To: robot arm design team
Subject: kick-off, palletizing arm for public supply depots

A purchasing agency for school kitchens and hospitals is tendering for machines that stack cartons on pallets. Its depots still do this by hand, and back injuries are frequent. We will offer a six-axis collaborative robot arm on a floor pedestal, with a vacuum gripper. We plan for 1,500 a year.

What it must do:
- Carry 10 kg at the tool face, gripper included, with 1,300 mm reach.
- Everyday cartons weigh up to 4 kg, the heaviest 7 kg. The smallest carton top is 150 × 150 mm.
- Turn at 120°/s in the two axes nearest the base and 180°/s in the others, each a full turn either way.
- Return to a taught point within 0.2 mm.
- Have its shoulder axis 0.9 to 1.2 m above the floor.
- Hold its load in any pose when power fails. A trained person must then be able to free each axis by hand.

Where it works:
- Two shifts a day beside people, in cardboard dust, at 0 to 50 °C; IP54. ISO 10218-1 and ISO/TS 15066 apply.
- On 48 V DC from our control box, drawing 350 W on average. Compressed air is on site.

What it must fit:
- Tools to ISO 9409-1-50-4-M6.
- The depots' existing stands: four M8 on a 170 mm circle, and two 8 mm pins 135 mm apart.

The tender scores upkeep over ten years. A depot technician must be able to change a joint on site with hand tools, from a small stock of spares. Two people lift the arm on to its stand, so it may weigh 33 kg at most without pedestal and gripper.

This is a mid-priced product: cost counts, but not ahead of upkeep.

We have machining, sheet metal, welding, painting and assembly in house. Regular suppliers do casting, forging, plastics and rubber moulding, extrusion, stamping, heat treatment, springs, gears, motors and circuit boards.

The designer's answer:

**What the load asks of each axis**

Reach is 612 + 572.3 + 115.7 = 1,300 mm from the shoulder axis. At that radius 10 kg gives 10 × 9.81 × 1.3 = 128 Nm at the shoulder. The arm's own weight adds about 115 Nm, an estimate until the links are weighed. The gripper puts its cups beyond the wrist, so the worst static loads are higher.

| | Base, shoulder | Elbow | Wrists |
|---|---|---|---|
| Worst static load, whole payload (estimate) | 272 Nm at the shoulder, none at the base | 128 Nm | 41 Nm |
| Rated torque, the gear's mean limit | 281 | 140 | 51 |
| Peak torque | 330 | 150 | 56 |
| Motor × 101 × 0.7 | 3.8: 269 | 1.7: 120 | 0.85: 60 |
| Motor × 101, at rest | 384 | 172 | 86 |
| Motor speed | 2,020 rpm | 3,030 | 3,030 |

The gears are of the high-torque series. Ordinary ones of the same size and weight are rated at 216, 108 and 39 Nm, and the arm could dwell with 10 kg only out to about 1,140 mm. At rest the gear's friction helps the motor, so 272 Nm asks at most 272 / 101 = 2.7 Nm of it. Lifting the worst load takes 3.85 Nm at the shoulder and 1.81 at the elbow, slightly more than the motors give for long.

The two larger motors reach their peaks on a short overload of a quarter. Their windings run 2,400 and 3,400 rpm unloaded on 48 V. At full speed they give back 40.4 and 42.8 V, which leaves the bridge some voltage to drive current.

**Layout: one joint in three sizes**

| Choice | Taken | Set aside | Why |
|---|---|---|---|
| Joint sizes | three | one for all axes | gears alone add 3 × (2.89 − 0.57) = 7 kg near 1.2 m, or 82 Nm at the shoulder |
| Reducer | strain wave, 101:1 | planetary | 3 arcminutes of play are 1.1 mm at 1.3 m |
| Brake | pin that catches a slipping star | spring-applied plate brake | its coil must lift the clamping force, 585 N; the pin's spring needs 1.1 N |
| Links | extruded tube, bonded ends | cast link | at a 4.5 mm wall the upper tube's length weighs 1.5 kg, against 1.0 |
| Screws between links | reached from outside | reached from inside | gear and motor fill the housing |

Each housing is a barrel with a side port. Gear, motor, brake, encoders and drive board stack along the barrel, and a neighbouring link bolts to the port. A sloping lid opens to the board.

**A seam that a technician can open**

Hexagon screws stand in the port. The flange's keyholes pass over their heads, the joint twists 9 or 10°, and an open spanner tightens them through a 5 or 7 mm gap. A set screw locks the twist. At 10 kN each and friction 0.12, the large seam grips 12 × 10,000 × 0.12 × 0.0665 = 958 Nm.

At eight of the ten seams a PTFE ring covers the heads, and a rubber band covers the ring. The ring is left open by 3° for its growth in heat. The fixed seams at two tube ends have a wide band alone.

**Stopping without breaking the gear**

When power drops, a spring lifts a 6 mm pin into a six-armed star. If the star were fixed to the shaft, the gear would take the whole shock, so it is clamped between phenolic washers and slips. Shims set it to 4.5, 2.05 or 0.63 Nm.

With 5% of setting error and friction a fifth low, the large brake still holds 4.5 × 0.95 × 0.8 × 101 = 345 Nm. The others hold 157 and 48 Nm, before the gear's own friction helps. Softer springs, set to 3.7, 1.7 and 0.53 Nm, would hold 284, 130 and 41 Nm, and lose the load as the washers wear. With both errors the other way the large brake passes 4.5 × 1.05 × 1.2 × 101 = 573 Nm, and the others 261 and 80. The gears bear 841, 369 and 143 Nm in a rare shock. The pin may have to wait for the next arm, so a joint at rest can sink by up to 60°/101 = 0.6°.

A push rod in each lid reaches the brake's button, or the lid would have to come off before an axis could be freed. A rubber cap seals the rod and lifts it again. A collar stands 1 mm higher than the cap and guards it against knocks.

**Shaft and wiring**

The motor shaft is hollow. A cable tube inside it, pressed into the output flange and 16 or 8 mm in bore, takes the supply and bus wires. They twist loosely between a grip in the board and a clip in the next link, so no slip ring is needed. Wave washers preload the bearings with 255 N, or 100 N at the wrists. That exceeds the gear's thrust of 207, 120 and 66 N at peak torque, and the shaft stays seated. A brake stop at 573 Nm gives 207 × 573 / 330 = 359 N, so the large joints need stronger washers, or proof that a brief lift does no harm.

**Tubes, pedestal and gripper**

The upper tube is 105 × 3 mm. At its bored and cross-drilled ends peak torque gives 330,000 / 18,600 = 18 MPa, and about three times that, 53, at the edges of the pin holes. 6063-T6 endures about 70, so stiffness sets the size. The lower tube is 85 × 2.5.

The column is 139.7 × 4 steel tube. With its plates it puts the base at 930 mm and the shoulder at 1,057 mm.

Four 50 mm cups span 135 × 130 mm. At 66 N each they hold 264 N, against 69 N for a 7 kg carton at rest. With the usual twofold margin and friction 0.5, this allows 0.5 × (264 / 14 − 9.81) = 4.5 m/s² sideways, which the work program must keep to. Grip on leaky cardboard is to be tested. The cups sit 243 mm beside the tool axis, which extends the reach and loads wrist 1.

**Pieces at 1,500 arms a year**

| Pieces | Material | Process | What it asks of the shape |
|---|---|---|---|
| Housings, elbow bend | A356 | gravity die cast on sand cores, milled | the core forms the wire gallery; thick port rings need feeding |
| Base bracket | A356 | gravity die cast, milled | open cup, no core |
| Output and tool flanges, tube ends | 6061-T6 | turned, milled | round sections |
| Rear plates, cable tubes | 6061-T6 | turned; plates also milled | bores true to one axis |
| Arm tubes | 6063-T6 | extruded, ends bored | constant section |
| Motor shafts | 42CrMo4 | turned, hardened, ground | seats stepped for assembly |
| Brake stars; backing plates | spring steel | laser cut; stamped | flat |
| Brake pins | C45 | turned, hardened, ground | round |
| Friction washers | phenolic laminate | cut from sheet | flat |
| Lids | PP | injection moulded | draft, even walls |
| Bands, release caps; gaskets | NBR; foam | moulded; die cut | plain sections |
| Slide rings | PTFE | strip, rolled hot | open ring |
| Heat bridges, gripper plate | 6061-T6 | cut from plate, milled | flat stock |
| Pedestal | S235 | sawn, laser cut, welded | plates and tube |
| Brake pin springs | spring steel | coiled from wire | closed ends |
| Drive boards, tool board | FR4 | machine placed | round outline |

The castings are not aged, so the seam screws bite about two diameters.

We buy gears, motors, bearings, seals, encoders, solenoids, push rods, disc and wave springs, plugs, screws and the air parts.

**Air line**

Valve, ejector, filter and vacuum switch sit low on the column. One 8 mm hose runs under four straps to the gripper, with loose turns at the column and beyond wrist 1.

**Assembly and service**

1. Build each joint as a unit: stator, shaft, rear plate, gear, flange, brake, encoders, board. Set the star's slip before the encoders go on.
2. Bolt the bracket to the pedestal and work outward, leading wires through the ports. Clip the wires in the base and tool flange, and plug in the tool board, before those seams close.
3. With each joint at zero, close the other clips and the grips in the boards, plug in, fit lids, push rods with their caps, gripper and hose, and calibrate.

To change a joint, unplug its wires, roll back the bands, take off any PTFE ring under them and open two seams. The plugs are too big for the cable tubes, so the wires' contacts must be released from them first. Three joint sizes cover all six axes.

**Check against the brief**

- 10 kg at 1,300 mm: not shown yet. The worst static loads are 272, 128 and 41 Nm by estimate, against rated torques of 281, 140 and 51. The shoulder has only 3% to spare and the elbow 9%, so the links must be weighed; if they are too heavy, they must be lightened or the gears enlarged. Lifting overloads these motors by up to 7%, so their mean torque over a work cycle must be worked out.
- Cartons: 4 kg stays within rated torque in every pose (estimate). So does 7 kg, which with the gripper makes 8.8 kg, or about 272 − 1.2 × 9.81 × 1.54 = 254 Nm at the shoulder, if the weighing bears it out. The smallest top is met, at 135 × 130 mm.
- Speeds: the back-EMF stays under the supply at full speed; to be tested under load.
- Full turn each way: met by joints and inner wiring; missed by the complete arm. The elbow stops near ±165°, where the wrist meets the upper arm, and the outside hose limits other moves. The work program must guard both, as there are no end stops. We ask the buyer whether stacking pallets can do with less than full turns.
- 0.2 mm, 350 W, IP54 and two-shift life: to be tested.
- Upkeep over ten years: not shown; the lives of gears, seals and wires must be worked out.
- 0 to 50 °C: to be tested.
- ISO 10218-1 and ISO/TS 15066: to be assessed. There are no torque sensors; contact must be read from motor currents.
- Shoulder height: met, 1,057 mm.
- Holding without power: met by these sums, and to be tested. At the least friction the brakes hold 345, 157 and 48 Nm against 272, 128 and 41, before the gear's friction helps. Each 0.05 mm of wear on the washers takes about 5%, so the wrists' brakes reach their load after about 0.15 mm. The slip must be measured and shimmed anew before that, at an interval still to be worked out. How far a moving arm runs on before it stops is to be tested.
- Freeing by hand: met, without tools. A finger on the cap in each lid frees that axis for as long as it presses. The arm must be supported first.
- Tool and stand patterns: met, with four M6 on a 50 mm circle and a 63 mm pilot; below, four holes for M8 on 170 mm and two for 8 mm pins 135 mm apart.
- Joint change with hand tools: met, with a contact extractor among them. Zero must be recalibrated, and full turns checked if a joint was turned far unpowered.
- Arm mass: to be weighed; 28.9 kg is assumed.
- Price: not costed.

One more weak spot: there is no vacuum reservoir. If the air fails, a carton stays up only until leakage fills the hose. It needs one, shut off only from blow-off until the next carton is gripped, and sized from measured leakage to last until the arm, warned by the vacuum switch, sets the carton down or, in a power cut, someone takes it off.

To the buyer: the model that follows doesn't contain the vacuum reservoir yet, and this holds up its release.

design.py (build123d, millimetres) builds the pieces and their assembly, and ends with product, the parts list, where each made piece names the folder of its shop programs. Its other words: bodies: what moves as one, the first standing still; joins: how the copies of a body hold; joints: a tree, each at 0 in the pose drawn; stops: copies that meet at the end of a range; couples: gears, screws, belts and cables; followers: pushed along until they touch; springs: their two ends; cables: drawn only; order: each copy with the way it comes from, and how far; show: about six seconds of the product at work; stands: false if it is held, hung or bolted down; mounted: what a wall, door or bench holds; yearly: how many are made in a year; spec: the ratings, loads, sizes and flows of such a product; drives: what moves each axis; tools: tool points with their payload; tolerances: datums, sizes and fits that matter, by piece. Part 1 of 4:

FILE: design.py
"""Six-axis collaborative arm (10 kg, 1300 mm) on a column, with a four-cup vacuum gripper for palletizing."""
from dataclasses import dataclass
from math import cos, radians, sin, sqrt, tan

from build123d import *

# ---------------------------------------------------------------- axes
SHOULDER_HEIGHT = 127.3
UPPER_ARM = 612
FOREARM = 572.3
WRIST_SIDE = 163.9
WRIST_STEP = 115.7
TOOL_DROP = 92.2
POSE = {"base": 45, "shoulder": -44, "elbow": 90, "wrist 1": -136, "wrist 2": -90, "wrist 3": -42}  # the controller's angles
TRAVEL = 360  # each way, for joint and wiring; the work program keeps the links, the pedestal and the outside hoses clear
RATIO = 101  # 200 teeth held, 202 as output

# ---------------------------------------------------------------- fasteners and fits
PITCH = {2: 0.4, 3: 0.5, 4: 0.7, 5: 0.8, 6: 1, 8: 1.25}
TAP_DRILL = {3: 2.5, 4: 3.3, 5: 4.2, 6: 5, 8: 6.8}
CLEARANCE = {3: 3.4, 4: 4.5, 5: 5.5, 6: 6.6, 8: 8.5}
CAP_HEAD = {3: (5.5, 2.5), 4: (7, 3), 5: (8.5, 4), 6: (10, 5), 8: (13, 6)}  # ISO 4762: head, key
SET_KEY = {2: 0.9, 4: 2}  # ISO 4026
HEX_HEAD = {3: (5.5, 2, 6, 0.5), 4: (7, 2.8, 8, 0.8), 6: (10, 4, 11, 1.6)}  # ISO 10644: flats, height, washer, its thickness; drawn as one solid
G18, G18_PITCH = 9.73, 0.907  # pipe thread G1/8
HEAD_SINK = 0.4
LEAD_IN = 0.5
PILOT_PLAY, SEAM_PLAY = 0.025, 0.05  # a side, off the spigot: inside a joint, and between two links
PRESS, RUBBER_PRESS = 0.005, 0.1  # a side: bearing seats k5 and dowels m6; seals and grommets
RIDGE = 0.04  # a side: the ridges of a grooved pin or a barbed stud are drawn as a plain oversize


@dataclass(frozen=True)
class Seam:
    """Between two links: screws stand in a port, a flange's keyholes pass over their heads and twist home,
    and an open spanner tightens them through the gap, which ring and band then cover. Inside"""
    r: float
    circle: float  # radius of the screws
    count: int
    screw: int
    length: int
    pilot: float
    rim: float  # flange thickness under the heads
    gap: float  # room for the spanner
    keyhole: float
    twist: float
    tapped: tuple  # thread depth, drill depth
    ring: float  # depth of the port's thick ring

    neck = property(lambda s: round(s.circle - 1.3 * HEX_HEAD[s.screw][0]))  # clear of the spanner
    ledge = property(lambda s: s.r - LEDGE_DEPTH)  # the same on both sides of the gap, and the slide ring's bore
    ring_width = property(lambda s: s.gap + 2 * (LEDGE - RING_END_PLAY))


# The large port's two lowest holes end 2 short of the gear's bore.
# The screws bite about two diameters, as the castings stay as cast and are not aged
LARGE_SEAM = Seam(r=75, circle=66.5, count=12, screw=6, length=18, pilot=59.5, rim=5, gap=7, keyhole=12, twist=9, tapped=(13, 14.6), ring=19)
ELBOW_SEAM = Seam(r=60, circle=53, count=10, screw=4, length=14, pilot=47.5, rim=4, gap=5, keyhole=9, twist=9, tapped=(10.3, 11.5), ring=14)
FOREARM_SEAM = Seam(r=54, circle=47.5, count=10, screw=4, length=14, pilot=42, rim=4, gap=5, keyhole=9, twist=10, tapped=(10.3, 11.5), ring=14)
WRIST_SEAM = Seam(r=45, circle=39.2, count=8, screw=3, length=10, pilot=34.8, rim=3, gap=5, keyhole=6.8, twist=10, tapped=(7.5, 9), ring=12)
WIDE_BANDS = (LARGE_SEAM, FOREARM_SEAM)  # at these, the band covers a tube end's rim too
PILOT_LENGTH = 6
PILOT_DEPTH = 7
LEDGE, WIDE_LEDGE = 1.4, 0.6  # the slide ring lies on a ledge each side of the gap; a wide band, on the rim and a short ledge
RING_T, RING_WRAP, RING_END_PLAY = 0.8, 357, 0.3  # the band presses it on both ledges and covers its joint, which is room for its growth up to 70 C
BAND_T, BAND_GRIP = 2, 0.75  # a band is moulded so far under its seat, a side: twice its mould's scatter (ISO 3302 M2)
LEDGE_DEPTH = 1.6
ALIGN_SCREW, ALIGN_LENGTH, ALIGN_AT, ALIGN_BITE = 4, 12, 4, 2  # locks the twist
NOTCH_AT, NOTCH_WIDTH, NOTCH_DEPTH = 1.8, 4.2, 4.5  # for its tip, in the pilot


@dataclass(frozen=True)
class Plug:
    """A keyed, latching board socket with its plug."""
    name: str
    size: tuple  # mated length, width, height
    rows: int
    poles: int  # in a row
    pitch: float
    hole: float
    amps: float

    length = property(lambda p: p.size[0])
    level = property(lambda p: 0.6 * p.size[2])  # of the wires
    pins = property(lambda p: [(2 - p.length / 2 + row * p.pitch, ((p.poles - 1) / 2 - k) * p.pitch) for row in range(p.rows) for k in range(p.poles)])


LARGE_SUPPLY = Plug("Supply and bus plug", size=(24, 14, 14), rows=2, poles=2, pitch=5.7, hole=2, amps=26)
LARGE_MOTOR = Plug("Motor plug", size=(24, 19, 9), rows=1, poles=3, pitch=5.7, hole=2, amps=26)
WRIST_SUPPLY = Plug("Wrist supply and bus plug", size=(18, 9.7, 8.8), rows=2, poles=2, pitch=3, hole=1.3, amps=12)
WRIST_MOTOR = Plug("Wrist motor plug", size=(18, 12.6, 5.6), rows=1, poles=3, pitch=3, hole=1.3, amps=12)


@dataclass(frozen=True)
class Train:
    """What sits round a motor shaft, as radii."""
    name: str
    journal: float
    end: float  # both ends of the shaft
    bore: float
    bearing: float
    race: float  # where the bearing's rings part
    seal: float
    end_seal: float
    tube: float
    tube_bore: float
    clip: tuple  # DIN 471: groove radius, thickness, lug
    washer: float
    shim: float  # DIN 988
    pin: float  # brake pin from the axis
    posts: float
    board: float
    board_hole: float  # a supply plug passes through it
    plug: float  # mouth of the plug that faces the cable tube
    wire: float
    loop: float  # radius of the wires' slack turn
    supply: Plug
    motor: Plug
    preload: tuple  # wave washers, nested: how many, newtons each; more than the gear's thrust at peak torque (207, 120 and 66 N), so the shaft stays seated

    lane = property(lambda t: t.wire + 0.1)
    bend = property(lambda t: 3.4 * t.wire)
    ring = property(lambda t: t.board_hole + 5)  # the output encoder's


LARGE_TRAIN = Train("Large", journal=15, end=14, bore=11, bearing=21, race=17.1, seal=20, end_seal=17.5, tube=10, tube_bore=8, clip=(13.3, 1.5, 4.7),
                    washer=19, shim=20, pin=30.5, posts=37.5, board=45, board_hole=10.5, plug=16, wire=2.6, loop=18, supply=LARGE_SUPPLY, motor=LARGE_MOTOR, preload=(3, 85))
WRIST_TRAIN = Train("Wrist", journal=10, end=9, bore=6, bearing=16, race=11.9, seal=15, end_seal=12, tube=5.5, tube_bore=4, clip=(8.5, 1.2, 3.9),
                    washer=12.5, shim=12.5, pin=21, posts=27.5, board=32, board_hole=7.5, plug=11, wire=1.8, loop=10, supply=WRIST_SUPPLY, motor=WRIST_MOTOR, preload=(1, 100))


@dataclass(frozen=True)
class Joint:
    """One size of joint. Its frame: z along the axis toward the lid, x along the side port. Inside"""
    name: str
    seam: Seam
    train: Train
    harness: Train  # whose wires run through its cable tube, and whose plug faces it
    out: float  # from the port's axis to the output face
    port: float  # from the joint's axis to the port's face
    wall: float
    web: float  # bulkhead between gear and motor
    slant: float  # of the lid's seat
    crown: float
    lid_screws: tuple
    lid_circle: float
    gear: int
    gear_r: float
    gear_length: float
    brim: float  # thickness of the gear's fixed ring
    brim_circle: float
    spline_r: float
    spline_circle: float
    gear_screws: tuple  # count in the brim, thread, length through the brim, length through the flange
    stator: float
    stack: float
    overhang: float  # end windings
    air_gap: float
    magnet_lap: float  # how far the magnets run past each end of the stack
    rotor_recess: float  # in both ends of a rotor that reaches down over the shaft's collar
    hub: float
    cup: float
    plate_circle: float
    plate_screws: range
    clutch: tuple  # each of the brake's disc springs: thickness, fitted height, free height, newtons
    discs: int  # how many of them stand in series

    r = property(lambda j: j.seam.r)
    slope = property(lambda j: tan(radians(j.slant)))
    lid_seat = property(lambda j: j.r + 2 - j.r * j.slope)  # height on the axis
    mouth = property(lambda j: j.seam.rim + j.seam.gap - j.out)
    spline_face = property(lambda j: j.mouth + GEAR_RECESS)
    neck = property(lambda j: j.spline_face + j.out)  # height of the output flange
    seat = property(lambda j: j.spline_face + j.gear_length)
    teeth_r = property(lambda j: round(j.gear * 1.27, 1))
    spigot = property(lambda j: round(j.teeth_r + 1.5))
    wave_at = property(lambda j: j.spline_face + 4.5)
    front_bearing = property(lambda j: j.seat + 5.5)
    rotor_at = property(lambda j: j.front_bearing + BEARING_WIDTH + 2.5)
    hub_top = property(lambda j: min(j.front_bearing + BEARING_WIDTH, j.rotor_at - j.rotor_recess - ROTOR_ROOM))  # of the front bearing's seat
    stack_at = property(lambda j: j.rotor_at - j.rotor_recess + j.magnet_lap)
    rear_bearing = property(lambda j: j.stack_at + j.stack + j.overhang - 1)
    deck = property(lambda j: j.rear_bearing + BEARING_WIDTH + PRELOAD_HEIGHT + 2)  # top of the rear plate
    star_at = property(lambda j: j.deck + BACKING_T + WASHER_T)
    springs_at = property(lambda j: j.star_at + STAR_T + WASHER_T + BACKING_T)
    clip_at = property(lambda j: j.springs_at + j.discs * j.clutch[1] + SHIM_T)
    cup_top = property(lambda j: j.deck - PLATE_T)
    plate_r = property(lambda j: j.plate_circle + PLATE_EDGE)
    ribbed = property(lambda j: j.plate_r > j.cup)  # a thin cup has a rib for each of the rear plate's screws, and the plate an ear
    lead_r = property(lambda j: j.stator - 3.5)
    board_top = property(lambda j: j.deck + POST_HEIGHT + BOARD_T)
    open_side = property(lambda j: 180 if j.lid_seat - j.r * j.slope < j.deck else 0)  # a key reaches the encoders over the low rim, or through the port


LARGE = Joint("Large", LARGE_SEAM, LARGE_TRAIN, LARGE_TRAIN, out=89, port=87, wall=4.5, web=10, slant=15, crown=83, lid_screws=(30, 90, 150, 210, 270, 330), lid_circle=68,
              gear=32, gear_r=71, gear_length=42, brim=25, brim_circle=66, spline_r=54, spline_circle=49, gear_screws=(12, 5, 35, 25),
              stator=50, stack=25, overhang=6, air_gap=36, magnet_lap=2, rotor_recess=0, hub=22.5, cup=57, plate_circle=53.5, plate_screws=range(15, 360, 60),
              clutch=(0.9, 1.2, 1.6, 585), discs=2)
ELBOW = Joint("Elbow", ELBOW_SEAM, LARGE_TRAIN, WRIST_TRAIN, out=71, port=72, wall=4, web=9, slant=17, crown=70, lid_screws=(45, 135, 225, 315), lid_circle=53.5,
              gear=25, gear_r=55, gear_length=34, brim=22, brim_circle=51, spline_r=42.5, spline_circle=38, gear_screws=(12, 4, 30, 20),
              stator=35, stack=25, overhang=5, air_gap=25.5, magnet_lap=2, rotor_recess=0, hub=20, cup=42, plate_circle=38.5, plate_screws=range(15, 360, 60),
              clutch=(0.7, 1, 1.35, 260), discs=2)
WRIST = Joint("Wrist", WRIST_SEAM, WRIST_TRAIN, WRIST_TRAIN, out=58, port=WRIST_STEP - 58, wall=3.5, web=6.5, slant=20, crown=57, lid_screws=(60, 180, 300), lid_circle=38.5,
              gear=17, gear_r=40, gear_length=26.5, brim=14.5, brim_circle=37, spline_r=30, spline_circle=27, gear_screws=(8, 3, 25, 20),
              stator=30, stack=18, overhang=4, air_gap=22, magnet_lap=0, rotor_recess=2, hub=13, cup=33.5, plate_circle=33, plate_screws=range(45, 360, 90),
              clutch=(0.5, 0.7, 0.9, 125), discs=4)

# ---------------------------------------------------------------- common to all joints
CAST_FILLET = 1.8
GEAR_RECESS = 2
SPLINE_SCREWS = 16  # class 12.9; at friction 0.12 they grip 750, 380 and 155 N m, more than a slipping brake passes
BEARING_WIDTH, BALL = 7, 3.5
RING_FACE, SEAL_RECESS = 1.3, 0.3  # width of a bearing's outer ring; its seals lie below that face
SPRING_BITE = 0.1  # wave and disc springs are drawn into both faces that they press
PRELOAD_HEIGHT, PRELOAD_STRIP, PRELOAD_WAVES = 2, (1.6, 0.5), 4
DUST_GAP = 0.5  # between the rear plate's lip and what turns
SEAL_RELIEF = 0.05  # the front bearing passes the seal's track without scoring it
SEAL_WIDTH, SEAL_DEPTH = 4, 4.3
SPIGOT_HEIGHT = 1.5
WAVE_LENGTH = 14
KEY, KEY_LENGTH, KEY_DEPTH = 3, 10, 1.8  # DIN 6885
STATOR_RIM = 1.6
ROTOR_RIM, ROTOR_ROOM = 4.4, 1  # magnets and their yoke, round a rotor's recess; the least gap under them
BOND = 0.025  # glue line round stator and rotor
HUB_PLAY, HUB_SCREW = 0.015, (2, 4)  # the encoders slide on; a set screw holds each at its reader's gap, gauged from the standoffs
TUBE_STEP, TUBE_PRESS = 0.5, 0.02
PLATE_T, PLATE_EDGE, PLATE_ROOM = 7, 3.5, 0.5  # the rear plate's thickness; from its screws to its rim; the room round it
PLATE_RELIEF, PLATE_RELIEF_SPAN = 10, 66  # between its ears, where it passes the bosses of the lid's screws; degrees
RIB_FILLET = 3
POSTS, POST_HEIGHT = (30, 150, 270), 18
M3_BLIND = (7, 8.5)  # thread depth, drill depth
LEAD_ANGLE, LEAD_SLOT, GROMMET_WALL = 90, (11, 3.6), 0.5
LEAD_SLIT = 3  # from the slot to the rim: the motor's leads go in sideways, with their plug on
PIN_ANGLE = 315
PIN_D, PIN_BODY, PIN_STEM, PIN_STEM_D, PIN_STROKE = 6, 8, 9.5, 2.4, 2.5
PIN_HOLE, PIN_RELEASED = 8, 0.5  # depth of its bore; how far its shoulder stands over the deck: 1 under the star, in a chain of 0.8 at worst
PIN_POCKET = (4.2, 6)
PIN_SPRING = dict(wire=0.3, outer=3.8, active_coils=10, free_length=12, fitted_length=PIN_HOLE + PIN_RELEASED - PIN_BODY + PIN_POCKET[1])  # 0.6 N set, 1.1 N released
BACKING_T, WASHER_T, STAR_T, STAR_ARMS = 1, 0.5, 1.5, 6  # each friction washer is bonded on a steel backing plate
SHIM_T = 0.5  # the usual pack; each joint gets 0.1 to 1.1, in steps of 0.05, until its star slips at the set torque
WASHER_PLAY = 0.1
FLAT = 1.2  # on both sides of the shaft's tail; they drive the backing plates and the encoder disc
DISC_AT, TAIL = 9.3, 12.7
RING_AT, TUBE_TOP = 13.4, 16.2
DISC_GAP, RING_GAP = 1.5, 0.8  # to their readers
BOARD_T, BOARD_HOLE = 1.6, 3.2
READER = (5, 6)
# The solenoid's 96 ohm coil pulls in on 48 V for 50 ms (760 ampere-turns, 2 N at full stroke) and holds on 6 V by pulse width (2.4 N, 0.4 W).
SOLENOID_D, SOLENOID_H, SOLENOID_SUNK, SOLENOID_PLAY = 16, 12, 3.9, 0.2  # it hangs through the board on two soldered ears
SOLENOID_EARS, SOLENOID_EAR, SOLENOID_PIN = 20, (4.4, 1.2), 1.2  # their span, width and thickness, and their pins' holes
ARMATURE_D, ARMATURE_H, ARMATURE_AT, PLUNGER_D, BUTTON = 7, 4, 0.4, 2, (8, 0.7)
BUSH_LIP, BUSH_LENGTH, BUSH_WALL = 0.8, 4, 0.7  # a rubber bush in the board relieves its plug; an open one guards the cable tube's mouth
CLIP_REACH, CLIP_STUD, CLIP_HOLE = 5.3, (3, 3), 3.5  # a clip holds the wires beyond each slack turn: in the base, on a rear plate's rim, on the tool board
BRIDGE_WIDTH, BRIDGE_BOSS, BRIDGE_ARCH, BRIDGE_POCKET = 14, 7, (27, 9), (7, 4)  # arch and pocket clear the elbow's motor leads and screws
PAD_T, PAD_SPAN = 3, 68  # the thermal pad between the heat bridge and the MOSFETs; degrees

# ---------------------------------------------------------------- lids
LID_WALL = 2
LID_BEAD = 3
LID_TILT = 0.04  # the crown falls away from the port
GASKET_T, GASKET_GAP, GASKET_WIDTH = 2, 1.4, 3.1  # closed-cell foam, squeezed by a third
PAD_D = 6  # spot face for each of the lid's noses
LID_SCREW_LENGTHS, LID_SCREW_BITE = (12, 16, 25, 35), 5.5
PUSH_ROD_D, PUSH_ROD_TOP, PUSH_ROD_PLAY = 5, 5.2, 0.6  # its top over the cap's seat; its play over the button of a set brake
RELEASE_BORE, RELEASE_COLLAR, RELEASE_RIM = 8.5, 10.5, 7.2  # radii of the collar round the cap, and its height: 1 over the cap

# ---------------------------------------------------------------- tubes and elbow counterpart
UPPER_TUBE, UPPER_WALL = 105, 3
LOWER_TUBE, LOWER_WALL = 85, 2.5
TUBE_LAP, TUBE_BOND, TUBE_LAND = 25, 0.15, 4  # bonded spigots, centred by a land at each end
TUBE_SEAT = 0.5  # bored out of the tube's wall
TUBE_PIN = (6, 10)  # two grooved pins clock each end and back up its glue
END_LENGTH = {LARGE_SEAM: 26, ELBOW_SEAM: 24, FOREARM_SEAM: 26, WRIST_SEAM: 20}
UPPER_LENGTH = UPPER_ARM - LARGE.port - ELBOW.port - END_LENGTH[LARGE_SEAM] - END_LENGTH[ELBOW_SEAM]
BEND_DEPTH = LARGE.port + LARGE.out - ELBOW.out - (WRIST_SIDE - WRIST_STEP)
BEND_REACH, BEND_WALL = 72, 4
BEND_RING, BEND_TAPER = 18, 12  # each thick ring goes on behind its screws and runs out into the wall at 45 degrees
LOWER_LENGTH = FOREARM - BEND_REACH - WRIST.port - END_LENGTH[FOREARM_SEAM] - END_LENGTH[WRIST_SEAM]

# ---------------------------------------------------------------- base bracket and pedestal
BASE_HEIGHT = SHOULDER_HEIGHT - LARGE.out
BASE_FOOT, BASE_SQUARE, BASE_CIRCLE, BASE_EAR = 190, 152, 170, 12
BASE_SCALLOP = 18
BASE_WASHER = (8.4, 16, 1.6)  # ISO 7089
BASE_FLOOR, BASE_CLIP_AT = 5, 34
BASE_PINS, BASE_PIN, BASE_PIN_HOLE, BASE_PIN_SLOT = 67.5, (8, 16), (8.03, 9), 2
INLET, INLET_PITCH, INLET_AT, INLET_FACE, INLET_SPOT = 16, 1.5, 18, 72, 24
PEDESTAL = 930
COLUMN, COLUMN_WALL = 139.7, 4
TOP_SQUARE, TOP_ROUND, TOP_T = 160, 196, 15
FOOT, FOOT_T, ANCHORS, ANCHOR_HOLE = 360, 15, 300, 18
GUSSET, GUSSET_T = (110, 160), 8
VENT = 40
FOOT_EDGE = 0.5  # chamfer, for hands and paint
FOOT_FIXING, FOOT_FIXINGS = 50, (0, 120, 240)  # holes inside the column, by which the plate is screwed down for chamfering
COLUMN_LENGTH = PEDESTAL - TOP_T - FOOT_T
AIR_PLATE, AIR_PLATE_AT = (120, 240), 215
AIR_UNITS = {"Solenoid valve": (80, 40), "Ejector": (80, 125), "Vacuum filter": (80, 210), "Vacuum switch": (34, 210)}  # places on the plate, clear of its weld
AIR_SCREWS, AIR_UNIT_T, AIR_PORTS = 17.5, 18, 13
BRANCH_AT = 46  # the switch's tee over the filter's port: on the cups' side, so that a clogged filter isn't read as a grip
AIR_LANES = (-7.5, 7.5)  # from the valve to the ejector: its nozzle's air, and the blow-off

# ---------------------------------------------------------------- tool flange to ISO 9409-1-50-4-M6, and gripper
TOOL_LENGTH = TOOL_DROP - WRIST.out
TOOL_CIRCLE, TOOL_PILOT, TOOL_STEP, TOOL_RECESS, TOOL_PIN = 50, 63, 6.5, 31.5, (6, 12)
TOOL_PLAY = 0.04  # off the pilot
TOOL_TAPPED = (9, 11.5)
TOOL_LEDGE, TOOL_BOARD, TOOL_BOARD_CIRCLE, TOOL_BOARD_SCREWS = 18, 32, 27.5, (90, 210, 330)
TOOL_PLUGS, TOOL_PLUG = {"tube": (-14, -8), "socket": (14, -21)}, (8, 13, 4.5)  # both face +y
TOOL_RELIEF, TOOL_RELIEF_AT, TOOL_RELIEF_DEPTH, TOOL_RELIEF_SPAN = 12, 28, 2, 82  # three reliefs leave a pad round each of the board's screws; degrees
TOOL_CLIP = (TOOL_PLUGS["tube"][0], 7)  # on the wires' slack, the flange hangs 60 mm off while they are plugged in and clipped
SOCKET, SOCKET_PITCH, SOCKET_AT, SOCKET_FACE, SOCKET_SPOT = 8, 0.5, 11.2, 43.5, 12
SOCKET_HOLE, SOCKET_SEAT, SOCKET_COLLAR, SOCKET_PROUD, SOCKET_NUT = 8.2, 35.3, (10, 5), 7.5, (10, 3)  # it goes in from inside, ready wired
GRIP_T, GRIP_WIDTH, GRIP_REACH, GRIP_HEAD, GRIP_HUB, GRIP_RECESS = 15, 110, 330, 175, 42, 4
GRIP_COUNTERBORE, GRIP_PIN_HOLE, STEM_HOLE = (11, 6.2), 6.2, 14.5
GRIP_PIN_DEPTH = 7  # under the recess: the hole is blind, so the pin can't drop out of the flange
GRIP_EDGE = 1  # chamfer: the plate moves among people
CUP_OFFSET, CUP_PITCH = 243, (85, 80)
CUP_D, CUP_HEIGHT, CUP_HEX = 50, 19, 5
STEM, STEM_HEAD, STEM_NUT = 14, 11, 6
FITTING_AXIS, FITTING_REACH, FITTING_GRIP, FITTING_R = 15, 18.5, 14, 7.5
CARTON = (164, 145, 168)
HOSE = 8
STRAP_WIDTH, STRAP_T = 22, 2
UPPER_STRAPS, UPPER_HOSE = (172, 492), (0, -0.8, -0.6)  # from the shoulder's axis; the side that the hose lies on
LOWER_STRAPS, LOWER_HOSE = (92, 454), (0, -0.6, 0.8)  # from the first wrist axis

UP = (Align.CENTER, Align.CENTER, Align.MIN)
DOWN = (Align.CENTER, Align.CENTER, Align.MAX)
CUT = Mode.SUBTRACT
FLIP = Rot(180, 0, 0)


# ================================================================ sketches and features that recur
def polar(r, angle, z=0):
    return (r * cos(radians(angle)), r * sin(radians(angle)), z)


def around(count):
    return [(k + 0.5) * 360 / count for k in range(count)]


def section(points):
    """Half section to revolve about z. A corner is (r, z), (r, z, chamfer) or (r, z, -radius)."""
    with BuildSketch(Plane.XZ) as half:
        with BuildLine():
            Polyline(*[p[:2] for p in points], close=True)
        make_face()
        for r, z, size in [p for p in points if len(p) == 3]:
            corner = half.vertices().sort_by_distance((r, z, 0))[0]
            if size > 0:
                chamfer(corner, size)
            else:
                fillet(corner, -size)
    return half.sketch


def turned(points):
    with BuildPart() as body:
        revolve(section(points), Axis.Z)
    return body.part


def ring(inner, outer, height):
    return turned([(inner, 0), (outer, 0), (outer, height), (inner, height)])


def tapped(d, thread, depth):
    """A blind tapped hole down from z = 0."""
    core = TAP_DRILL[d] / 2
    return turned([(0, 0), (d / 2, 0), (d / 2, -thread), (core, -thread), (core, -depth), (0, -depth - 0.6 * core)])


def blend(ribs, quarters, weights=None):
    """Smooth faces pulled over elliptic ribs (centre, first half axis, second half axis), a face to each quarter turn."""
    faces = []
    for a, b in quarters:
        net = [[Vector(c) + Vector(u) * a * i + Vector(v) * b * k for i, k in ((1, 0), (1, 1), (0, 1))] for c, u, v in ribs]
        faces.append(Face.make_bezier_surface(net, [[w, w * sqrt(0.5), w] for w in weights or [1] * len(ribs)]))
    return faces


def port_holes(s):
    """What is cut into a port whose face is z = 0: pilot bore, screw holes, and the alignment screw's hole along x."""
    with BuildPart() as holes:
        revolve(section([(0, 0), (s.pilot + LEAD_IN, 0), (s.pilot, -LEAD_IN), (s.pilot, -PILOT_DEPTH), (0, -PILOT_DEPTH)]), Axis.Z)
        with Locations(*[polar(s.circle, a) for a in around(s.count)]):
            add(tapped(s.screw, *s.tapped))
        with Locations(Location((s.pilot - 1, 0, -ALIGN_AT), (0, 90, 0))):
            Cylinder(ALIGN_SCREW / 2, s.r - s.pilot + 3, align=UP)
    return holes.part


def keyhole_pattern(s):
    with BuildSketch() as pattern:
        with PolarLocations(0, s.count, 180 / s.count):
            SlotArc(Edge.make_circle(s.circle, start_angle=0, end_angle=s.twist), CLEARANCE[s.screw])
        with PolarLocations(s.circle, s.count, 180 / s.count + s.twist):
            Circle(s.keyhole / 2)
    return pattern.sketch


def keyholes(s):
    """What is cut into a flange whose face is z = 0: keyholes, and the alignment screw's notch in the pilot."""
    with BuildPart() as holes:
        extrude(keyhole_pattern(s), s.rim)
        with BuildSketch(Plane.XY.offset(-PILOT_LENGTH)):
            with Locations((s.pilot, 0)):
                SlotCenterToCenter(2 * NOTCH_AT, NOTCH_WIDTH)
        extrude(amount=NOTCH_DEPTH)
    return holes.part


def flange_edge(s, ledge=True):
    """The part of a flange's section that every seam has: pilot, face and rim."""
    pilot = [(s.pilot - SEAM_PLAY, -PILOT_LENGTH, LEAD_IN), (s.pilot - SEAM_PLAY, 0)]
    if not ledge:
        return pilot + [(s.r - RING_T, 0), (s.r - RING_T, s.rim)]
    return pilot + [(s.r, 0, 0.3), (s.r, s.rim - LEDGE), (s.ledge, s.rim - LEDGE), (s.ledge, s.rim)]


# ================================================================ joint housings
def port_plane(j):
    return Plane((j.port, 0, 0), x_dir=(0, 0, 1), z_dir=(1, 0, 0))


def lid_plane(j, lift=0):
    return Plane((0, 0, j.lid_seat + lift), x_dir=(1, 0, j.slope), z_dir=(-j.slope, 0, 1))


def housing_skin(j, stock=0):
    """Barrel and port of one diameter; the blends between them are tight at the throat and widen over the flanks."""
    r, low, high, end = j.r, j.mouth - stock, j.r + 20, j.port + stock
    flank, cheek = 0.4 * r, 0.55 * r

    def rib(side, middle):  # from (x, z) on the flank to (x, z) in the middle plane
        return (side[0], 0, side[1]), (middle[0] - side[0], 0, middle[1] - side[1]), (0, r, 0)

    half = [(1, 1), (1, -1)]
    faces = []
    for way, far, throat in ((-1, low, j.mouth + 1), (1, high, r + 1.5)):
        on_barrel, on_port = rib((0, way * flank), (r, throat)), rib((cheek, 0), (j.port - 3, way * r))
        faces += blend([rib((0, far), (r, far)), on_barrel], half)
        faces += blend([on_barrel, rib((0, 0), (r, way * r)), on_port], half, [1, 1.2, 1])
        faces += blend([on_port, rib((end, 0), (end, way * r))], half)
        faces.append(Face(Wire.make_circle(r, Plane.XY.offset(far))))
        tips = [Vector(0, way * r, z) for z in (-flank, flank)]
        sides = [Edge.make_bezier(tip, (0, way * r, 0), (cheek, way * r, 0), weights=[1, 1.2, 1]) for tip in tips]
        faces.append(Face(Wire([Edge.make_line(*tips), *sides])))
    faces += blend([rib((0, low), (-r, low)), rib((0, high), (-r, high))], half)
    faces.append(Face(Wire.make_circle(r, Plane.YZ.offset(end))))
    return Solid(Shell(faces)).fix()


def housing_bores(j):
    """Gear seat, seal seat, bearing seat and stator seat, from the mouth up."""
    t, floor, stator = j.train, j.seat + j.web, j.stator
    hub_top, lip = j.hub_top, t.bearing - 2
    return [(0, j.mouth), (j.gear_r + LEAD_IN, j.mouth), (j.gear_r, j.mouth + LEAD_IN), (j.gear_r, j.seat), (t.seal, j.seat, LEAD_IN),
            (t.seal, j.seat + SEAL_DEPTH), (lip, j.seat + SEAL_DEPTH), (lip, j.front_bearing), (t.bearing, j.front_bearing),
            (t.bearing, hub_top, LEAD_IN), (t.bearing + 3, hub_top), (t.bearing + 3.5, floor, -CAST_FILLET), (j.stator - STATOR_RIM, floor, -CAST_FILLET),
            (j.stator - STATOR_RIM, j.stack_at), (stator, j.stack_at), (stator, j.cup_top - LEAD_IN), (stator + LEAD_IN, j.cup_top), (0, j.cup_top)]


def ribbed_cup(j, stock=0):
    """The outside of a thin motor cup on its bulkhead, with a rib for each of the rear plate's screws."""
    floor = j.seat + j.web
    with BuildPart() as cup:
        with BuildSketch(Plane.XY.offset(floor)) as outline:
            Circle(j.cup)
            with Locations(*[polar(j.plate_circle, a) for a in j.plate_screws]):
                Circle(PLATE_EDGE)
            fillet(outline.vertices().filter_by(lambda v: abs(Vector(v).length - j.cup) < 0.01 and abs(v.Y) > 1), RIB_FILLET)
        extrude(amount=j.cup_top + stock - floor)
        with Locations((0, 0, floor)):
            Cylinder(j.r, j.web, align=DOWN)
        fillet(cup.faces().filter_by(Plane.XY).sort_by(Axis.Z)[1].inner_wires()[0].edges(), CAST_FILLET)
        split(bisect_by=Plane.XY.offset(floor))
    return cup.part


def housing_room(j, stock=0):
    """The cored room: a gallery round the motor cup that leads the wires from under the lid into the port."""
    s, floor, inner, top = j.seam, j.seat + j.web, j.r - j.wall, j.r + 25
    with BuildPart() as room:
        with BuildSketch(Plane.YZ.offset(j.r / 4)):
            Circle(inner - 0.5)
        extrude(amount=j.port - s.ring - j.r / 4)
        fillet(room.edges().group_by(Axis.X)[-1], 2 * CAST_FILLET)
        with BuildSketch(Plane.YZ.offset(j.r / 2)):
            Circle(s.pilot - 1.5)
        extrude(amount=j.port + 5 - j.r / 2)
        revolve(section([(0, -top), (j.r - 1, -top), (j.r - 1, floor), (j.cup, floor, -CAST_FILLET), (j.cup, top), (0, top)]), Axis.Z, mode=CUT)
        revolve(section([(j.cup, floor, -CAST_FILLET), (inner, floor, -CAST_FILLET), (inner, top), (0, top), (0, j.cup_top + stock), (j.cup, j.cup_top + stock)]), Axis.Z)
        if j.ribbed:
            add(ribbed_cup(j, stock), mode=CUT)
        for angle, pad, _ in lid_fixings(j):  # bosses for the lid's screws; one that stands beside the cup runs into its wall
            reach = j.lid_circle - j.cup if pad < j.cup_top else 0
            with BuildSketch(Plane.XY.offset(pad - 11.5)):
                with PolarLocations(j.lid_circle + 3 - reach / 2, 1, angle):
                    SlotCenterToCenter(6 + reach, 8.5)
            extrude(amount=top, mode=CUT)
    return room.part


def housing(j):
    count, screw = j.gear_screws[:2]
    with BuildPart() as body:
        add(housing_skin(j))
        split(bisect_by=lid_plane(j), keep=Keep.BOTTOM)
        add(housing_room(j), mode=CUT)
        revolve(section(housing_bores(j)), Axis.Z, mode=CUT)
        with Locations((0, 0, j.mouth)):
            add(ring(j.seam.ledge, j.r + 1, LEDGE), mode=CUT)  # the slide ring runs on it
        with Locations(port_plane(j).location):
            add(port_holes(j.seam), mode=CUT)
        with Locations(*[polar(j.brim_circle, a, j.seat) for a in around(count)]):
            Cylinder(screw / 2, j.web, align=UP, mode=CUT)
        if j.ribbed:
            with Locations((0, 0, j.cup_top)):
                Cylinder(j.cup + PLATE_ROOM, PLATE_T, align=UP, mode=CUT)
        with Locations(*[polar(j.plate_circle, a, j.cup_top) for a in j.plate_screws]):
            add(tapped(3, *M3_BLIND), mode=CUT)
        with Locations(*[polar(j.lid_circle, a, pad) for a, pad, _ in lid_fixings(j)]):
            Cylinder(PAD_D / 2, 5, align=UP, mode=CUT)
            add(tapped(3, *M3_BLIND), mode=CUT)
    return body.part


def make_large_housing():
    return housing(LARGE)


def make_elbow_housing():
    return housing(ELBOW)


def make_wrist_housing():
    return housing(WRIST)


# ================================================================ lids
def lid_fixings(j):
    """Each screw's angle, the height of its spot face, and the length that brings its head just under the crown."""
    fixings = []
    for angle in j.lid_screws:
        x = polar(j.lid_circle, angle)[0]
        pad = round(j.lid_seat + (x - PAD_D / 2) * j.slope - 1, 1)
        room = j.crown + x * LID_TILT - 7.5 - pad
        fixings.append((angle, pad, max(n for n in LID_SCREW_LENGTHS if n - LID_SCREW_BITE <= room)))
    return fixings


def lid_dome(j, wall=0):
    """The lid's outside: a bead, a skirt that is tall away from the port, and a low crown. With wall, the room inside."""
    def rib(r, z, slope):
        return (0, 0, z), (r, 0, r * slope), (0, r, 0)

    r, rim, top = j.r - wall, j.lid_seat + GASKET_GAP, j.crown - wall
    whole = [(1, 1), (-1, 1), (-1, -1), (1, -1)]
    foot = rib(r - 0.7, rim - 1, j.slope) if wall else rib(r + 0.3, rim, j.slope)
    skirt = foot if wall else rib(r - 0.8, rim + LID_BEAD, j.slope)
    shoulder, flat = rib(r - 13, top - 1.3, LID_TILT), rib(r / 4, top, LID_TILT)
    faces = [] if wall else blend([foot, rib(r + 0.3, rim + LID_BEAD - 0.2, j.slope), skirt], whole)
    faces += blend([skirt, rib(r - 2, top - 7, 2 * LID_TILT), rib(r - 2.5, top - 2.6, LID_TILT), shoulder], whole)
    faces += blend([shoulder, rib(r - 23.5, top, LID_TILT), flat], whole)
    shell = Shell(faces)
    rims = Wire.combine([e for e in shell.edges() if sum(e in f.edges() for f in shell.faces()) == 1])
    return Solid(Shell(faces + [Face(w) for w in rims])).fix()


def lid_slot(j, angle, z, width, draft):
    """A prism from a screw outward that widens as it rises from z."""
    with BuildPart() as prism:
        with BuildSketch(Plane.XY.offset(z)):
            with PolarLocations(j.lid_circle + 5, 1, angle):
                SlotCenterToCenter(10, width)
        extrude(amount=j.crown + 5 - z, taper=-draft)
    return prism.part


def release_at(j):
    """The seat of the release cap, over the brake's button."""
    x = polar(j.train.pin, PIN_ANGLE)[0]
    return polar(j.train.pin, PIN_ANGLE, j.crown + x * LID_TILT)


def push_rod_foot(j):
    """Height of the push rod's lower end, from the cap's seat."""
    button = j.board_top + SOLENOID_H - SOLENOID_SUNK + 0.1 + BUTTON[1] + PIN_STROKE
    return button + PUSH_ROD_PLAY - release_at(j)[2]


def lid_outside(j):
    with BuildPart() as outside:
        add(lid_dome(j))
        add([lid_slot(j, a, pad + n - LID_SCREW_BITE, 6.6, 2) for a, pad, n in lid_fixings(j)], mode=CUT)  # notches for the heads
        with Locations(release_at(j)):  # the collar that guards the release cap
            add(turned([(0, -1.5), (RELEASE_COLLAR, -1.5), (RELEASE_COLLAR - 0.1, RELEASE_RIM, 0.5), (0, RELEASE_RIM)]))
    return outside.part


def lid_room(j):
    with BuildPart() as room:
        add(lid_dome(j, LID_WALL))
        for angle, pad, length in lid_fixings(j):
            add(lid_slot(j, angle, pad - 6, 5.9, 0.6), mode=CUT)  # boss
            add(lid_slot(j, angle, pad + length - LID_SCREW_BITE - 1.6, 9.6, 2), mode=CUT)  # wall round the notch
    return room.part


def lid_noses(j):
    """They locate the lid in the housing's spot faces and limit the gasket's squeeze."""
    with BuildPart() as noses:
        with Locations(*[polar(j.lid_circle, a, pad) for a, pad, _ in lid_fixings(j)]):
            Cone(PAD_D / 2 - 0.3, PAD_D / 2 - 0.2, 5, align=UP)
    return noses.part


def lid_screw_holes(j):
    with BuildPart() as holes:
        for angle, pad, length in lid_fixings(j):
            with Locations(polar(j.lid_circle, angle, pad)):
                Cone(CLEARANCE[3] / 2, CLEARANCE[3] / 2 + length / 110, length - LID_SCREW_BITE, align=UP)
    return holes.part


def lid(j):
    with BuildPart() as cover:
        add(lid_outside(j))
        add(lid_room(j), mode=CUT)
        add(lid_noses(j))
        add(lid_screw_holes(j), mode=CUT)
        foot, rod = push_rod_foot(j), PUSH_ROD_D / 2
        with Locations(release_at(j)):
            if foot < -5:  # a long push rod has a guide; the wrist's is short
                add(turned([(0, foot + 2), (rod + 2.4, foot + 2), (rod + 2.7, -1.2), (0, -1.2)]))
            add(turned([(0, foot - 1), (rod + 0.4, foot - 1), (rod + 0.2, 0), (RELEASE_BORE, 0), (RELEASE_BORE, 2.8), (RELEASE_BORE + 0.2, RELEASE_RIM + 1),
                        (0, RELEASE_RIM + 1)]), mode=CUT)
    return cover.part


def make_large_lid():
    return lid(LARGE)


def make_elbow_lid():
    return lid(ELBOW)


def make_wrist_lid():
    return lid(WRIST)


def make_release_cap():
    """z = 0 is its seat in the lid. It seals the push rod, holds it and lifts it again."""
    outer, socket, top = RELEASE_BORE + RUBBER_PRESS, PUSH_ROD_D / 2 - RUBBER_PRESS, PUSH_ROD_TOP
    return turned([(0, top), (socket, top), (socket, 3.4), (4, 3.4), (4, top - 0.3), (6.6, 1.6), (6.6, 0), (outer, 0, 0.3), (outer, 2.6), (7.1, 2.6),
                   (4.2, top + 1), (0, top + 1)])


def gasket(j):
    outer, stretch = j.r - 0.2, 1 / cos(radians(j.slant))
    with BuildPart() as seal:
        with BuildSketch():
            Ellipse(outer * stretch, outer)
            Ellipse((outer - GASKET_WIDTH) * stretch, outer - GASKET_WIDTH, mode=CUT)
        extrude(amount=GASKET_T)
    return seal.part


def make_large_lid_gasket():
    return gasket(LARGE)


def make_elbow_lid_gasket():
    return gasket(ELBOW)


def make_wrist_lid_gasket():
    return gasket(WRIST)


# ================================================================ seams
def slide_ring(s):
    """A PTFE strip laid round the screw heads: it seals the seam, and slides on the housing."""
    inner, top = s.ledge, s.ring_width
    with BuildPart() as strip:
        revolve(section([(inner, 0), (inner + RING_T, 0), (inner + RING_T, top), (inner, top)]), Axis.Z, RING_WRAP)
    return strip.part


def make_large_slide_ring():
    return slide_ring(LARGE_SEAM)


def make_elbow_slide_ring():
    return slide_ring(ELBOW_SEAM)


def make_wrist_slide_ring():
    return slide_ring(WRIST_SEAM)


def band_section(s, wide=False):
    """A wide band covers a tube end's rim too. It has its moulded size here, and so lies in the seat that stretches it"""
    seat, top = (s.r - RING_T, s.rim + s.gap + WIDE_LEDGE - 0.2) if wide else (s.ledge + RING_T, s.gap + 2 * LEDGE - 0.2)
    inner = seat - BAND_GRIP
    return [(inner, 0), (inner + BAND_T, 0, -0.5), (inner + BAND_T, top), (inner, top)]


def make_large_band():
    return turned(band_section(LARGE_SEAM))


def make_elbow_band():
    return turned(band_section(ELBOW_SEAM))


def make_wrist_band():
    return turned(band_section(WRIST_SEAM))


def make_upper_arm_band():
    return turned(band_section(LARGE_SEAM, wide=True))


def make_forearm_band():
    return turned(band_section(FOREARM_SEAM, wide=True))


def output_flange_section(j):
    """Pilot and rim, a neck that reaches into the housing's mouth, and a dished web for the seal and the cable tube."""
    t, web, dish = j.train, j.neck - j.seam.rim - PILOT_LENGTH, j.spline_circle - j.gear_screws[1] - 2.5
    top, bore = j.neck + SPIGOT_HEIGHT, t.tube - TUBE_STEP
    return [(bore, web, 0.3), (dish, web, -3), (dish, -PILOT_LENGTH, LEAD_IN), *flange_edge(j.seam), (j.spline_r, j.seam.rim, -1), (j.spline_r, j.neck, 0.3),
            (j.spigot - PILOT_PLAY, j.neck), (j.spigot - PILOT_PLAY, top, 0.4), (t.end_seal, top, LEAD_IN), (t.end_seal, top - SEAL_DEPTH), (bore, top - SEAL_DEPTH, 0.3)]


def output_flange(j):
    screw = j.gear_screws[1]
    with BuildPart() as flange:
        revolve(section(output_flange_section(j)), Axis.Z)
        add(keyholes(j.seam), mode=CUT)
        with Locations(*[Pos(polar(j.spline_circle, a, -PILOT_LENGTH)) * FLIP for a in around(SPLINE_SCREWS)]):
            CounterBoreHole(CLEARANCE[screw] / 2, screw, screw + HEAD_SINK)
    return flange.part


def make_large_output_flange():
    return output_flange(LARGE)


def make_elbow_output_flange():
    return output_flange(ELBOW)


def make_wrist_output_flange():
    return output_flange(WRIST)


# ================================================================ shaft, cable tube, rear plate and brake
def motor_shaft_section(j):
    t, tail, nose = j.train, j.deck + TAIL, j.spline_face - 2.3
    groove, slot = t.clip[0], t.clip[1] + 0.1
    front, rear, collar, hub_end = j.wave_at, j.clip_at - 0.1, j.rotor_at - 1.5, j.stack_at + j.stack + 2
    shoulder, seat, track = t.race - 0.2, t.journal + PRESS, t.journal - SEAL_RELIEF
    return [(t.bore, nose), (t.end, nose, LEAD_IN), (t.end, front - slot), (groove, front - slot), (groove, front), (t.end, front),
            (t.end, front + WAVE_LENGTH), (track, front + WAVE_LENGTH, 0.3), (track, j.front_bearing - 1), (seat, j.front_bearing - 1),
            (seat, collar - 1), (shoulder, collar - 1), (shoulder, collar),
            (j.hub + 1.5, collar), (j.hub + 1.5, j.rotor_at), (j.hub - BOND, j.rotor_at), (j.hub - BOND, hub_end, LEAD_IN), (shoulder, hub_end),
            (shoulder, j.rear_bearing), (seat, j.rear_bearing), (seat, j.deck, 0.3), (t.end, j.deck),
            (t.end, rear), (groove, rear), (groove, rear + slot), (t.end, rear + slot), (t.end, tail, 0.3), (t.bore, tail)]


def tail_flats(t, play, z=0):
    with BuildSketch(Plane.XY.offset(z)) as both:
        with PolarLocations(t.end - FLAT + play, 2):
            Rectangle(2 * FLAT, 2 * t.end, align=(Align.MIN, Align.CENTER))
    return both.sketch


def motor_shaft(j):
    t = j.train
    with BuildPart() as shaft:
        revolve(section(motor_shaft_section(j)), Axis.Z)
        with BuildSketch(Plane.YZ.offset(t.end - KEY_DEPTH)):
            with Locations((0, j.wave_at + WAVE_LENGTH / 2)):
                SlotOverall(KEY_LENGTH, KEY, rotation=90)
        extrude(amount=KEY, mode=CUT)
        extrude(tail_flats(t, 0, j.deck), TAIL, mode=CUT)
    return shaft.part


def make_large_motor_shaft():
    return motor_shaft(LARGE)


def make_elbow_motor_shaft():
    return motor_shaft(ELBOW)


def make_wrist_motor_shaft():
    return motor_shaft(WRIST)


def cable_tube_section(j):
    """Pressed into the output flange; its far end carries the output encoder's ring, which only has to tell the motor's turn (3.6 degrees)."""
    t, low, step = j.train, -j.out - PILOT_LENGTH, j.spline_face + SPIGOT_HEIGHT - SEAL_DEPTH
    seat, web = t.tube - TUBE_STEP, j.spline_face - j.seam.rim - PILOT_LENGTH
    return [(t.tube_bore, low, 0.3), (seat - SEAM_PLAY, low, 0.4), (seat - SEAM_PLAY, web - 1), (seat + TUBE_PRESS, web), (seat + TUBE_PRESS, step), (t.tube, step),
            (t.tube, j.deck + TAIL), (seat - HUB_PLAY, j.deck + TAIL), (seat - HUB_PLAY, j.deck + TUBE_TOP, 0.3), (t.tube_bore, j.deck + TUBE_TOP, 0.3)]


def make_large_cable_tube():
    return turned(cable_tube_section(LARGE))


def make_elbow_cable_tube():
    return turned(cable_tube_section(ELBOW))


def make_wrist_cable_tube():
    return turned(cable_tube_section(WRIST))


def rear_plate_section(j):
    """z = 0 is its top, the deck. The lip takes the wave spring and keeps the brake's dust from the bearing."""
    t, low, spigot = j.train, j.rear_bearing - j.deck, j.stator - PILOT_PLAY
    lip, floor = t.journal + DUST_GAP, low + BEARING_WIDTH + PRELOAD_HEIGHT
    return [(t.bearing, low, LEAD_IN), (t.bearing + 2, low, LEAD_IN), (t.bearing + 2, -PLATE_T - 2), (spigot, -PLATE_T - 2, 0.4), (spigot, -PLATE_T), (j.plate_r, -PLATE_T),
            (j.plate_r, 0, 0.3), (t.washer + 2 * DUST_GAP, 0), (t.washer + DUST_GAP, -DUST_GAP), (lip, -DUST_GAP), (lip, floor), (t.bearing, floor)]


def plate_reliefs(j):
    """The angles midway between the ears."""
    return [a - j.plate_screws.step / 2 for a in j.plate_screws]

def rear_plate(j):
    t = j.train
    with BuildPart() as plate:
        revolve(section(rear_plate_section(j)), Axis.Z)
        if j.ribbed:
            with BuildSketch():
                add([arc_slot(j.cup + PLATE_RELIEF / 2, a, PLATE_RELIEF_SPAN, PLATE_RELIEF) for a in plate_reliefs(j)])
            extrude(amount=-PLATE_T, mode=CUT)
        with Locations(*[polar(j.plate_circle, a) for a in j.plate_screws]):
            Hole(CLEARANCE[3] / 2)
        with Locations(*[polar(t.posts, a) for a in POSTS]):
            Hole(1.5)
        with Locations(polar(t.pin, PIN_ANGLE)):
            Hole(PIN_D / 2, PIN_HOLE)
        with BuildSketch():
            with PolarLocations(j.lead_r, 1, LEAD_ANGLE):
                SlotOverall(*LEAD_SLOT, rotation=90)
                Rectangle(j.cup, LEAD_SLIT, align=(Align.MIN, Align.CENTER))
        extrude(amount=-PLATE_T - 2, mode=CUT)
        with Locations(Location((j.cup, 0, -PLATE_T / 2), (0, 90, 0))):
            Cylinder(CLIP_STUD[0] / 2, CLIP_HOLE, align=DOWN, mode=CUT)
    return plate.part


def make_large_rear_plate():
    return rear_plate(LARGE)


def make_elbow_rear_plate():
    return rear_plate(ELBOW)


def make_wrist_rear_plate():
    return rear_plate(WRIST)


def brake_star(t):
    """Its arms pass the pin's stem and strike the pin's body."""
    tip = t.pin - PIN_STEM_D / 2 - 0.4
    with BuildPart() as star:
        with BuildSketch() as outline:
            with PolarLocations(tip / 2 + 1, STAR_ARMS, PIN_ANGLE + 180 / STAR_ARMS):
                Rectangle(tip, t.end / 2)
            Circle(tip, mode=Mode.INTERSECT)
            Circle(t.washer + 1)
            fillet(outline.vertices().filter_by(lambda v: Vector(v).length < tip - 1), 2)
            Circle(t.end + WASHER_PLAY, mode=CUT)
        extrude(amount=STAR_T)
    return star.part


def make_large_brake_star():
    return brake_star(LARGE_TRAIN)


def make_wrist_brake_star():
    return brake_star(WRIST_TRAIN)


def flatted_hole(t, play):
    with BuildSketch() as hole:
        Circle(t.end + play)
        add(tail_flats(t, play), mode=CUT)
    return hole.sketch


def driven_washer(t, thickness):
    with BuildPart() as washer:
        Cylinder(t.washer, thickness, align=UP)
        extrude(flatted_hole(t, WASHER_PLAY), thickness, mode=CUT)
    return washer.part


def make_large_friction_washer():
    return driven_washer(LARGE_TRAIN, WASHER_T)


def make_wrist_friction_washer():
    return driven_washer(WRIST_TRAIN, WASHER_T)


def make_large_backing_plate():
    return driven_washer(LARGE_TRAIN, BACKING_T)


def make_wrist_backing_plate():
    return driven_washer(WRIST_TRAIN, BACKING_T)


def brake_pin_section():
    body, stem, top = PIN_D / 2 - PILOT_PLAY, PIN_STEM_D / 2, PIN_BODY + PIN_STEM
    return [(PIN_POCKET[0] / 2, 0), (body, 0, 0.3), (body, PIN_BODY, 0.3), (stem, PIN_BODY, -0.5), (stem, top, 0.3), (0, top),
            (0, PIN_POCKET[1]), (PIN_POCKET[0] / 2, PIN_POCKET[1])]


def make_brake_pin():
    return turned(brake_pin_section())


def make_brake_pin_spring():
    """The room that its coils take"""
    return ring(PIN_SPRING["outer"] / 2 - PIN_SPRING["wire"], PIN_SPRING["outer"] / 2, PIN_SPRING["fitted_length"])


def pin_holes(pins, d):
    with BuildSketch() as holes:
        with Locations(*pins):
            Circle(d / 2)
    return holes.sketch


def board_plugs(j):
    return {"port": j.train.supply, "tube": j.harness.supply, "motor": j.train.motor}


def board_places(j):
    """Radius, angle and turn of what stands on a drive board."""
    t, half = j.train, {spot: plug.length / 2 for spot, plug in board_plugs(j).items()}
    edge = t.board - 1.5
    return {"port": (edge - half["port"], 0, 0), "tube": (t.plug + half["tube"], 180, 0), "motor": (edge - half["motor"], LEAD_ANGLE, LEAD_ANGLE),
            "solenoid": (t.pin, PIN_ANGLE, PIN_ANGLE), "ring reader": (t.ring - 1.5, 270, 270), "disc reader": (t.pin - 5, 225, 225)}


SOLENOID_PINS = [(0, side * SOLENOID_EARS / 2) for side in (-1, 1)]


def drive_board(j):
    t = j.train
    spots = {spot: Pos(polar(r, angle)) * Rot(0, 0, turn) for spot, (r, angle, turn) in board_places(j).items()}
    with BuildPart() as board:
        with BuildSketch():
            Circle(t.board)
            Circle(t.board_hole, mode=CUT)
            with Locations(*[polar(t.posts, a) for a in POSTS]):
                Circle(BOARD_HOLE / 2, mode=CUT)
            with Locations(spots["solenoid"]):
                Circle(SOLENOID_D / 2 + SOLENOID_PLAY, mode=CUT)
            add(spots["solenoid"] * pin_holes(SOLENOID_PINS, SOLENOID_PIN), mode=CUT)
            for spot, plug in board_plugs(j).items():
                add(spots[spot] * pin_holes(plug.pins, plug.hole), mode=CUT)
        extrude(amount=BOARD_T)
    return board.part


def make_large_drive_board():
    return drive_board(LARGE)


def make_elbow_drive_board():
    """The large board with a small, fused outlet for the wrists."""
    return drive_board(ELBOW)


def make_wrist_drive_board():
    return drive_board(WRIST)


def make_tool_board():
    with BuildPart() as board:
        with BuildSketch():
            Circle(TOOL_BOARD)
            with Locations(*[polar(TOOL_BOARD_CIRCLE, a) for a in TOOL_BOARD_SCREWS]):
                Circle(BOARD_HOLE / 2, mode=CUT)
            with Locations(TOOL_CLIP):
                Circle(CLIP_STUD[0] / 2, mode=CUT)
            add(Pos(TOOL_PLUGS["tube"]) * Rot(0, 0, 90) * pin_holes(WRIST_SUPPLY.pins, WRIST_SUPPLY.hole), mode=CUT)
        extrude(amount=BOARD_T)
    return board.part


def arc_slot(r, middle, span, width):
    with BuildSketch() as slot:
        SlotArc(Edge.make_circle(r, start_angle=middle - span / 2, end_angle=middle + span / 2), width)
    return slot.sketch


BRIDGE_SPAN = POSTS[1] - POSTS[0]
BRIDGE_SCREWS = [polar(LARGE_TRAIN.posts, a) for a in POSTS[:2]]
BRIDGE_POCKET_AT = polar(ELBOW.plate_circle, ELBOW.plate_screws[2])


def make_heat_bridge():
    """It stands for two of a large board's standoffs, and leads the power stage's heat into the rear plate."""
    with BuildPart() as bridge:
        extrude(arc_slot(LARGE_TRAIN.posts, LEAD_ANGLE, BRIDGE_SPAN, BRIDGE_WIDTH), POST_HEIGHT - PAD_T)
        with Locations(*BRIDGE_SCREWS):
            Cylinder(BRIDGE_BOSS / 2, POST_HEIGHT, align=UP)
            Hole(CLEARANCE[3] / 2)
        Box(BRIDGE_ARCH[0], 2 * LARGE_TRAIN.board, BRIDGE_ARCH[1], align=UP, mode=CUT)
        with Locations(BRIDGE_POCKET_AT):
            Cylinder(BRIDGE_POCKET[0] / 2, BRIDGE_POCKET[1], align=UP, mode=CUT)
    return bridge.part


def make_thermal_pad():
    with BuildPart() as pad:
        extrude(arc_slot(LARGE_TRAIN.posts, LEAD_ANGLE, PAD_SPAN, BRIDGE_WIDTH), PAD_T)
    return pad.part


# ================================================================ tubes, their ends and the elbow counterpart
def arm_tube_section(d, wall, length):
    """Both ends are faced and bored, so that the tube ends sit square and centred."""
    bore, depth = d / 2 - wall, TUBE_LAP + 1
    seat = bore + TUBE_SEAT
    return [(seat, 0, LEAD_IN), (d / 2, 0), (d / 2, length), (seat, length, LEAD_IN), (seat, length - depth), (bore, length - depth - 1), (bore, depth + 1), (seat, depth)]


def arm_tube(d, wall, length):
    with BuildPart() as tube:
        revolve(section(arm_tube_section(d, wall, length)), Axis.Z)
        with Locations((0, 0, TUBE_LAP / 2), (0, 0, length - TUBE_LAP / 2)):
            Cylinder(TUBE_PIN[0] / 2, d + 2, rotation=(90, 0, 0), mode=CUT)
    return tube.part


def make_upper_tube():
    return arm_tube(UPPER_TUBE, UPPER_WALL, UPPER_LENGTH)


def make_lower_tube():
    return arm_tube(LOWER_TUBE, LOWER_WALL, LOWER_LENGTH)


def tube_end_section(s):
    """Flange, a groove for the screw heads, a collar that flares into the tube, and the spigot inside the tube."""
    tube, wall = (UPPER_TUBE / 2, UPPER_WALL) if s in (LARGE_SEAM, ELBOW_SEAM) else (LOWER_TUBE / 2, LOWER_WALL)
    wide, neck = s in WIDE_BANDS, s.neck
    collar, end, spigot = s.rim + s.gap, END_LENGTH[s], tube - wall + TUBE_SEAT - SEAM_PLAY
    step, glue = collar + (WIDE_LEDGE if wide else LEDGE), (end + TUBE_LAND, end + TUBE_LAP - TUBE_LAND)
    ledge, flare, bore = s.r - (RING_T if wide else LEDGE_DEPTH), min(0.45 * (s.r - tube), 6), round(min(neck - 4, spigot - 3))
    light = round(spigot - 3)
    inside = [(light, end + TUBE_LAP, LEAD_IN)] + ([(light, collar + 5 + light - bore), (bore, collar + 5)] if light > bore else [])
    return [(bore, -PILOT_LENGTH, LEAD_IN), *flange_edge(s, not wide), (neck, s.rim), (neck, collar), (ledge, collar), (ledge, step),
            (s.r, step), (s.r, end - flare - 1, -flare), (tube, end - flare - 0.5, -flare), (tube, end), (spigot, end),
            (spigot, glue[0]), (spigot - TUBE_BOND, glue[0]), (spigot - TUBE_BOND, glue[1]), (spigot, glue[1]), (spigot, end + TUBE_LAP, 1), *inside]


def tube_end(s):
    with BuildPart() as end:
        revolve(section(tube_end_section(s)), Axis.Z)
        add(keyholes(s), mode=CUT)
        with Locations((0, 0, END_LENGTH[s] + TUBE_LAP / 2)):
            Cylinder(TUBE_PIN[0] / 2, 2 * s.r, rotation=(90, 0, 0), mode=CUT)
    return end.part


def make_upper_tube_shoulder_end():
    return tube_end(LARGE_SEAM)


def make_upper_tube_elbow_end():
    return tube_end(ELBOW_SEAM)


def make_lower_tube_elbow_end():
    return tube_end(FOREARM_SEAM)


def make_lower_tube_wrist_end():
    return tube_end(WRIST_SEAM)


BEND_PORT = Plane((BEND_REACH, 0, -BEND_DEPTH), x_dir=(0, 0, -1), z_dir=(1, 0, 0))
BEND_MOUTH = Plane((0, 0, 0), x_dir=(-1, 0, 0), z_dir=(0, 0, 1))


def bend_body(wall=0, stock=0):
    """A quarter bend that narrows from the elbow's output to the lower tube. With wall, the room inside."""
    a, b = ELBOW_SEAM.r - wall, FOREARM_SEAM.r - wall
    whole = [(1, 1), (-1, 1), (-1, -1), (1, -1)]
    mouth, start = [((0, 0, z), (a, 0, 0), (0, a, 0)) for z in (stock, -1)]
    end, port = [((x, 0, -BEND_DEPTH), (0, 0, b), (0, b, 0)) for x in (BEND_REACH - 8, BEND_REACH + stock)]
    corner = (0, 0, -BEND_DEPTH), (a, 0, b), (0, (a + b) / 2, 0)
    faces = blend([mouth, start], whole) + blend([start, corner, end], whole, [1, 0.8, 1]) + blend([end, port], whole)
    return Solid(Shell(faces + [Face(Wire.make_circle(a, BEND_MOUTH.offset(stock))), Face(Wire.make_circle(b, BEND_PORT.offset(stock)))])).fix()
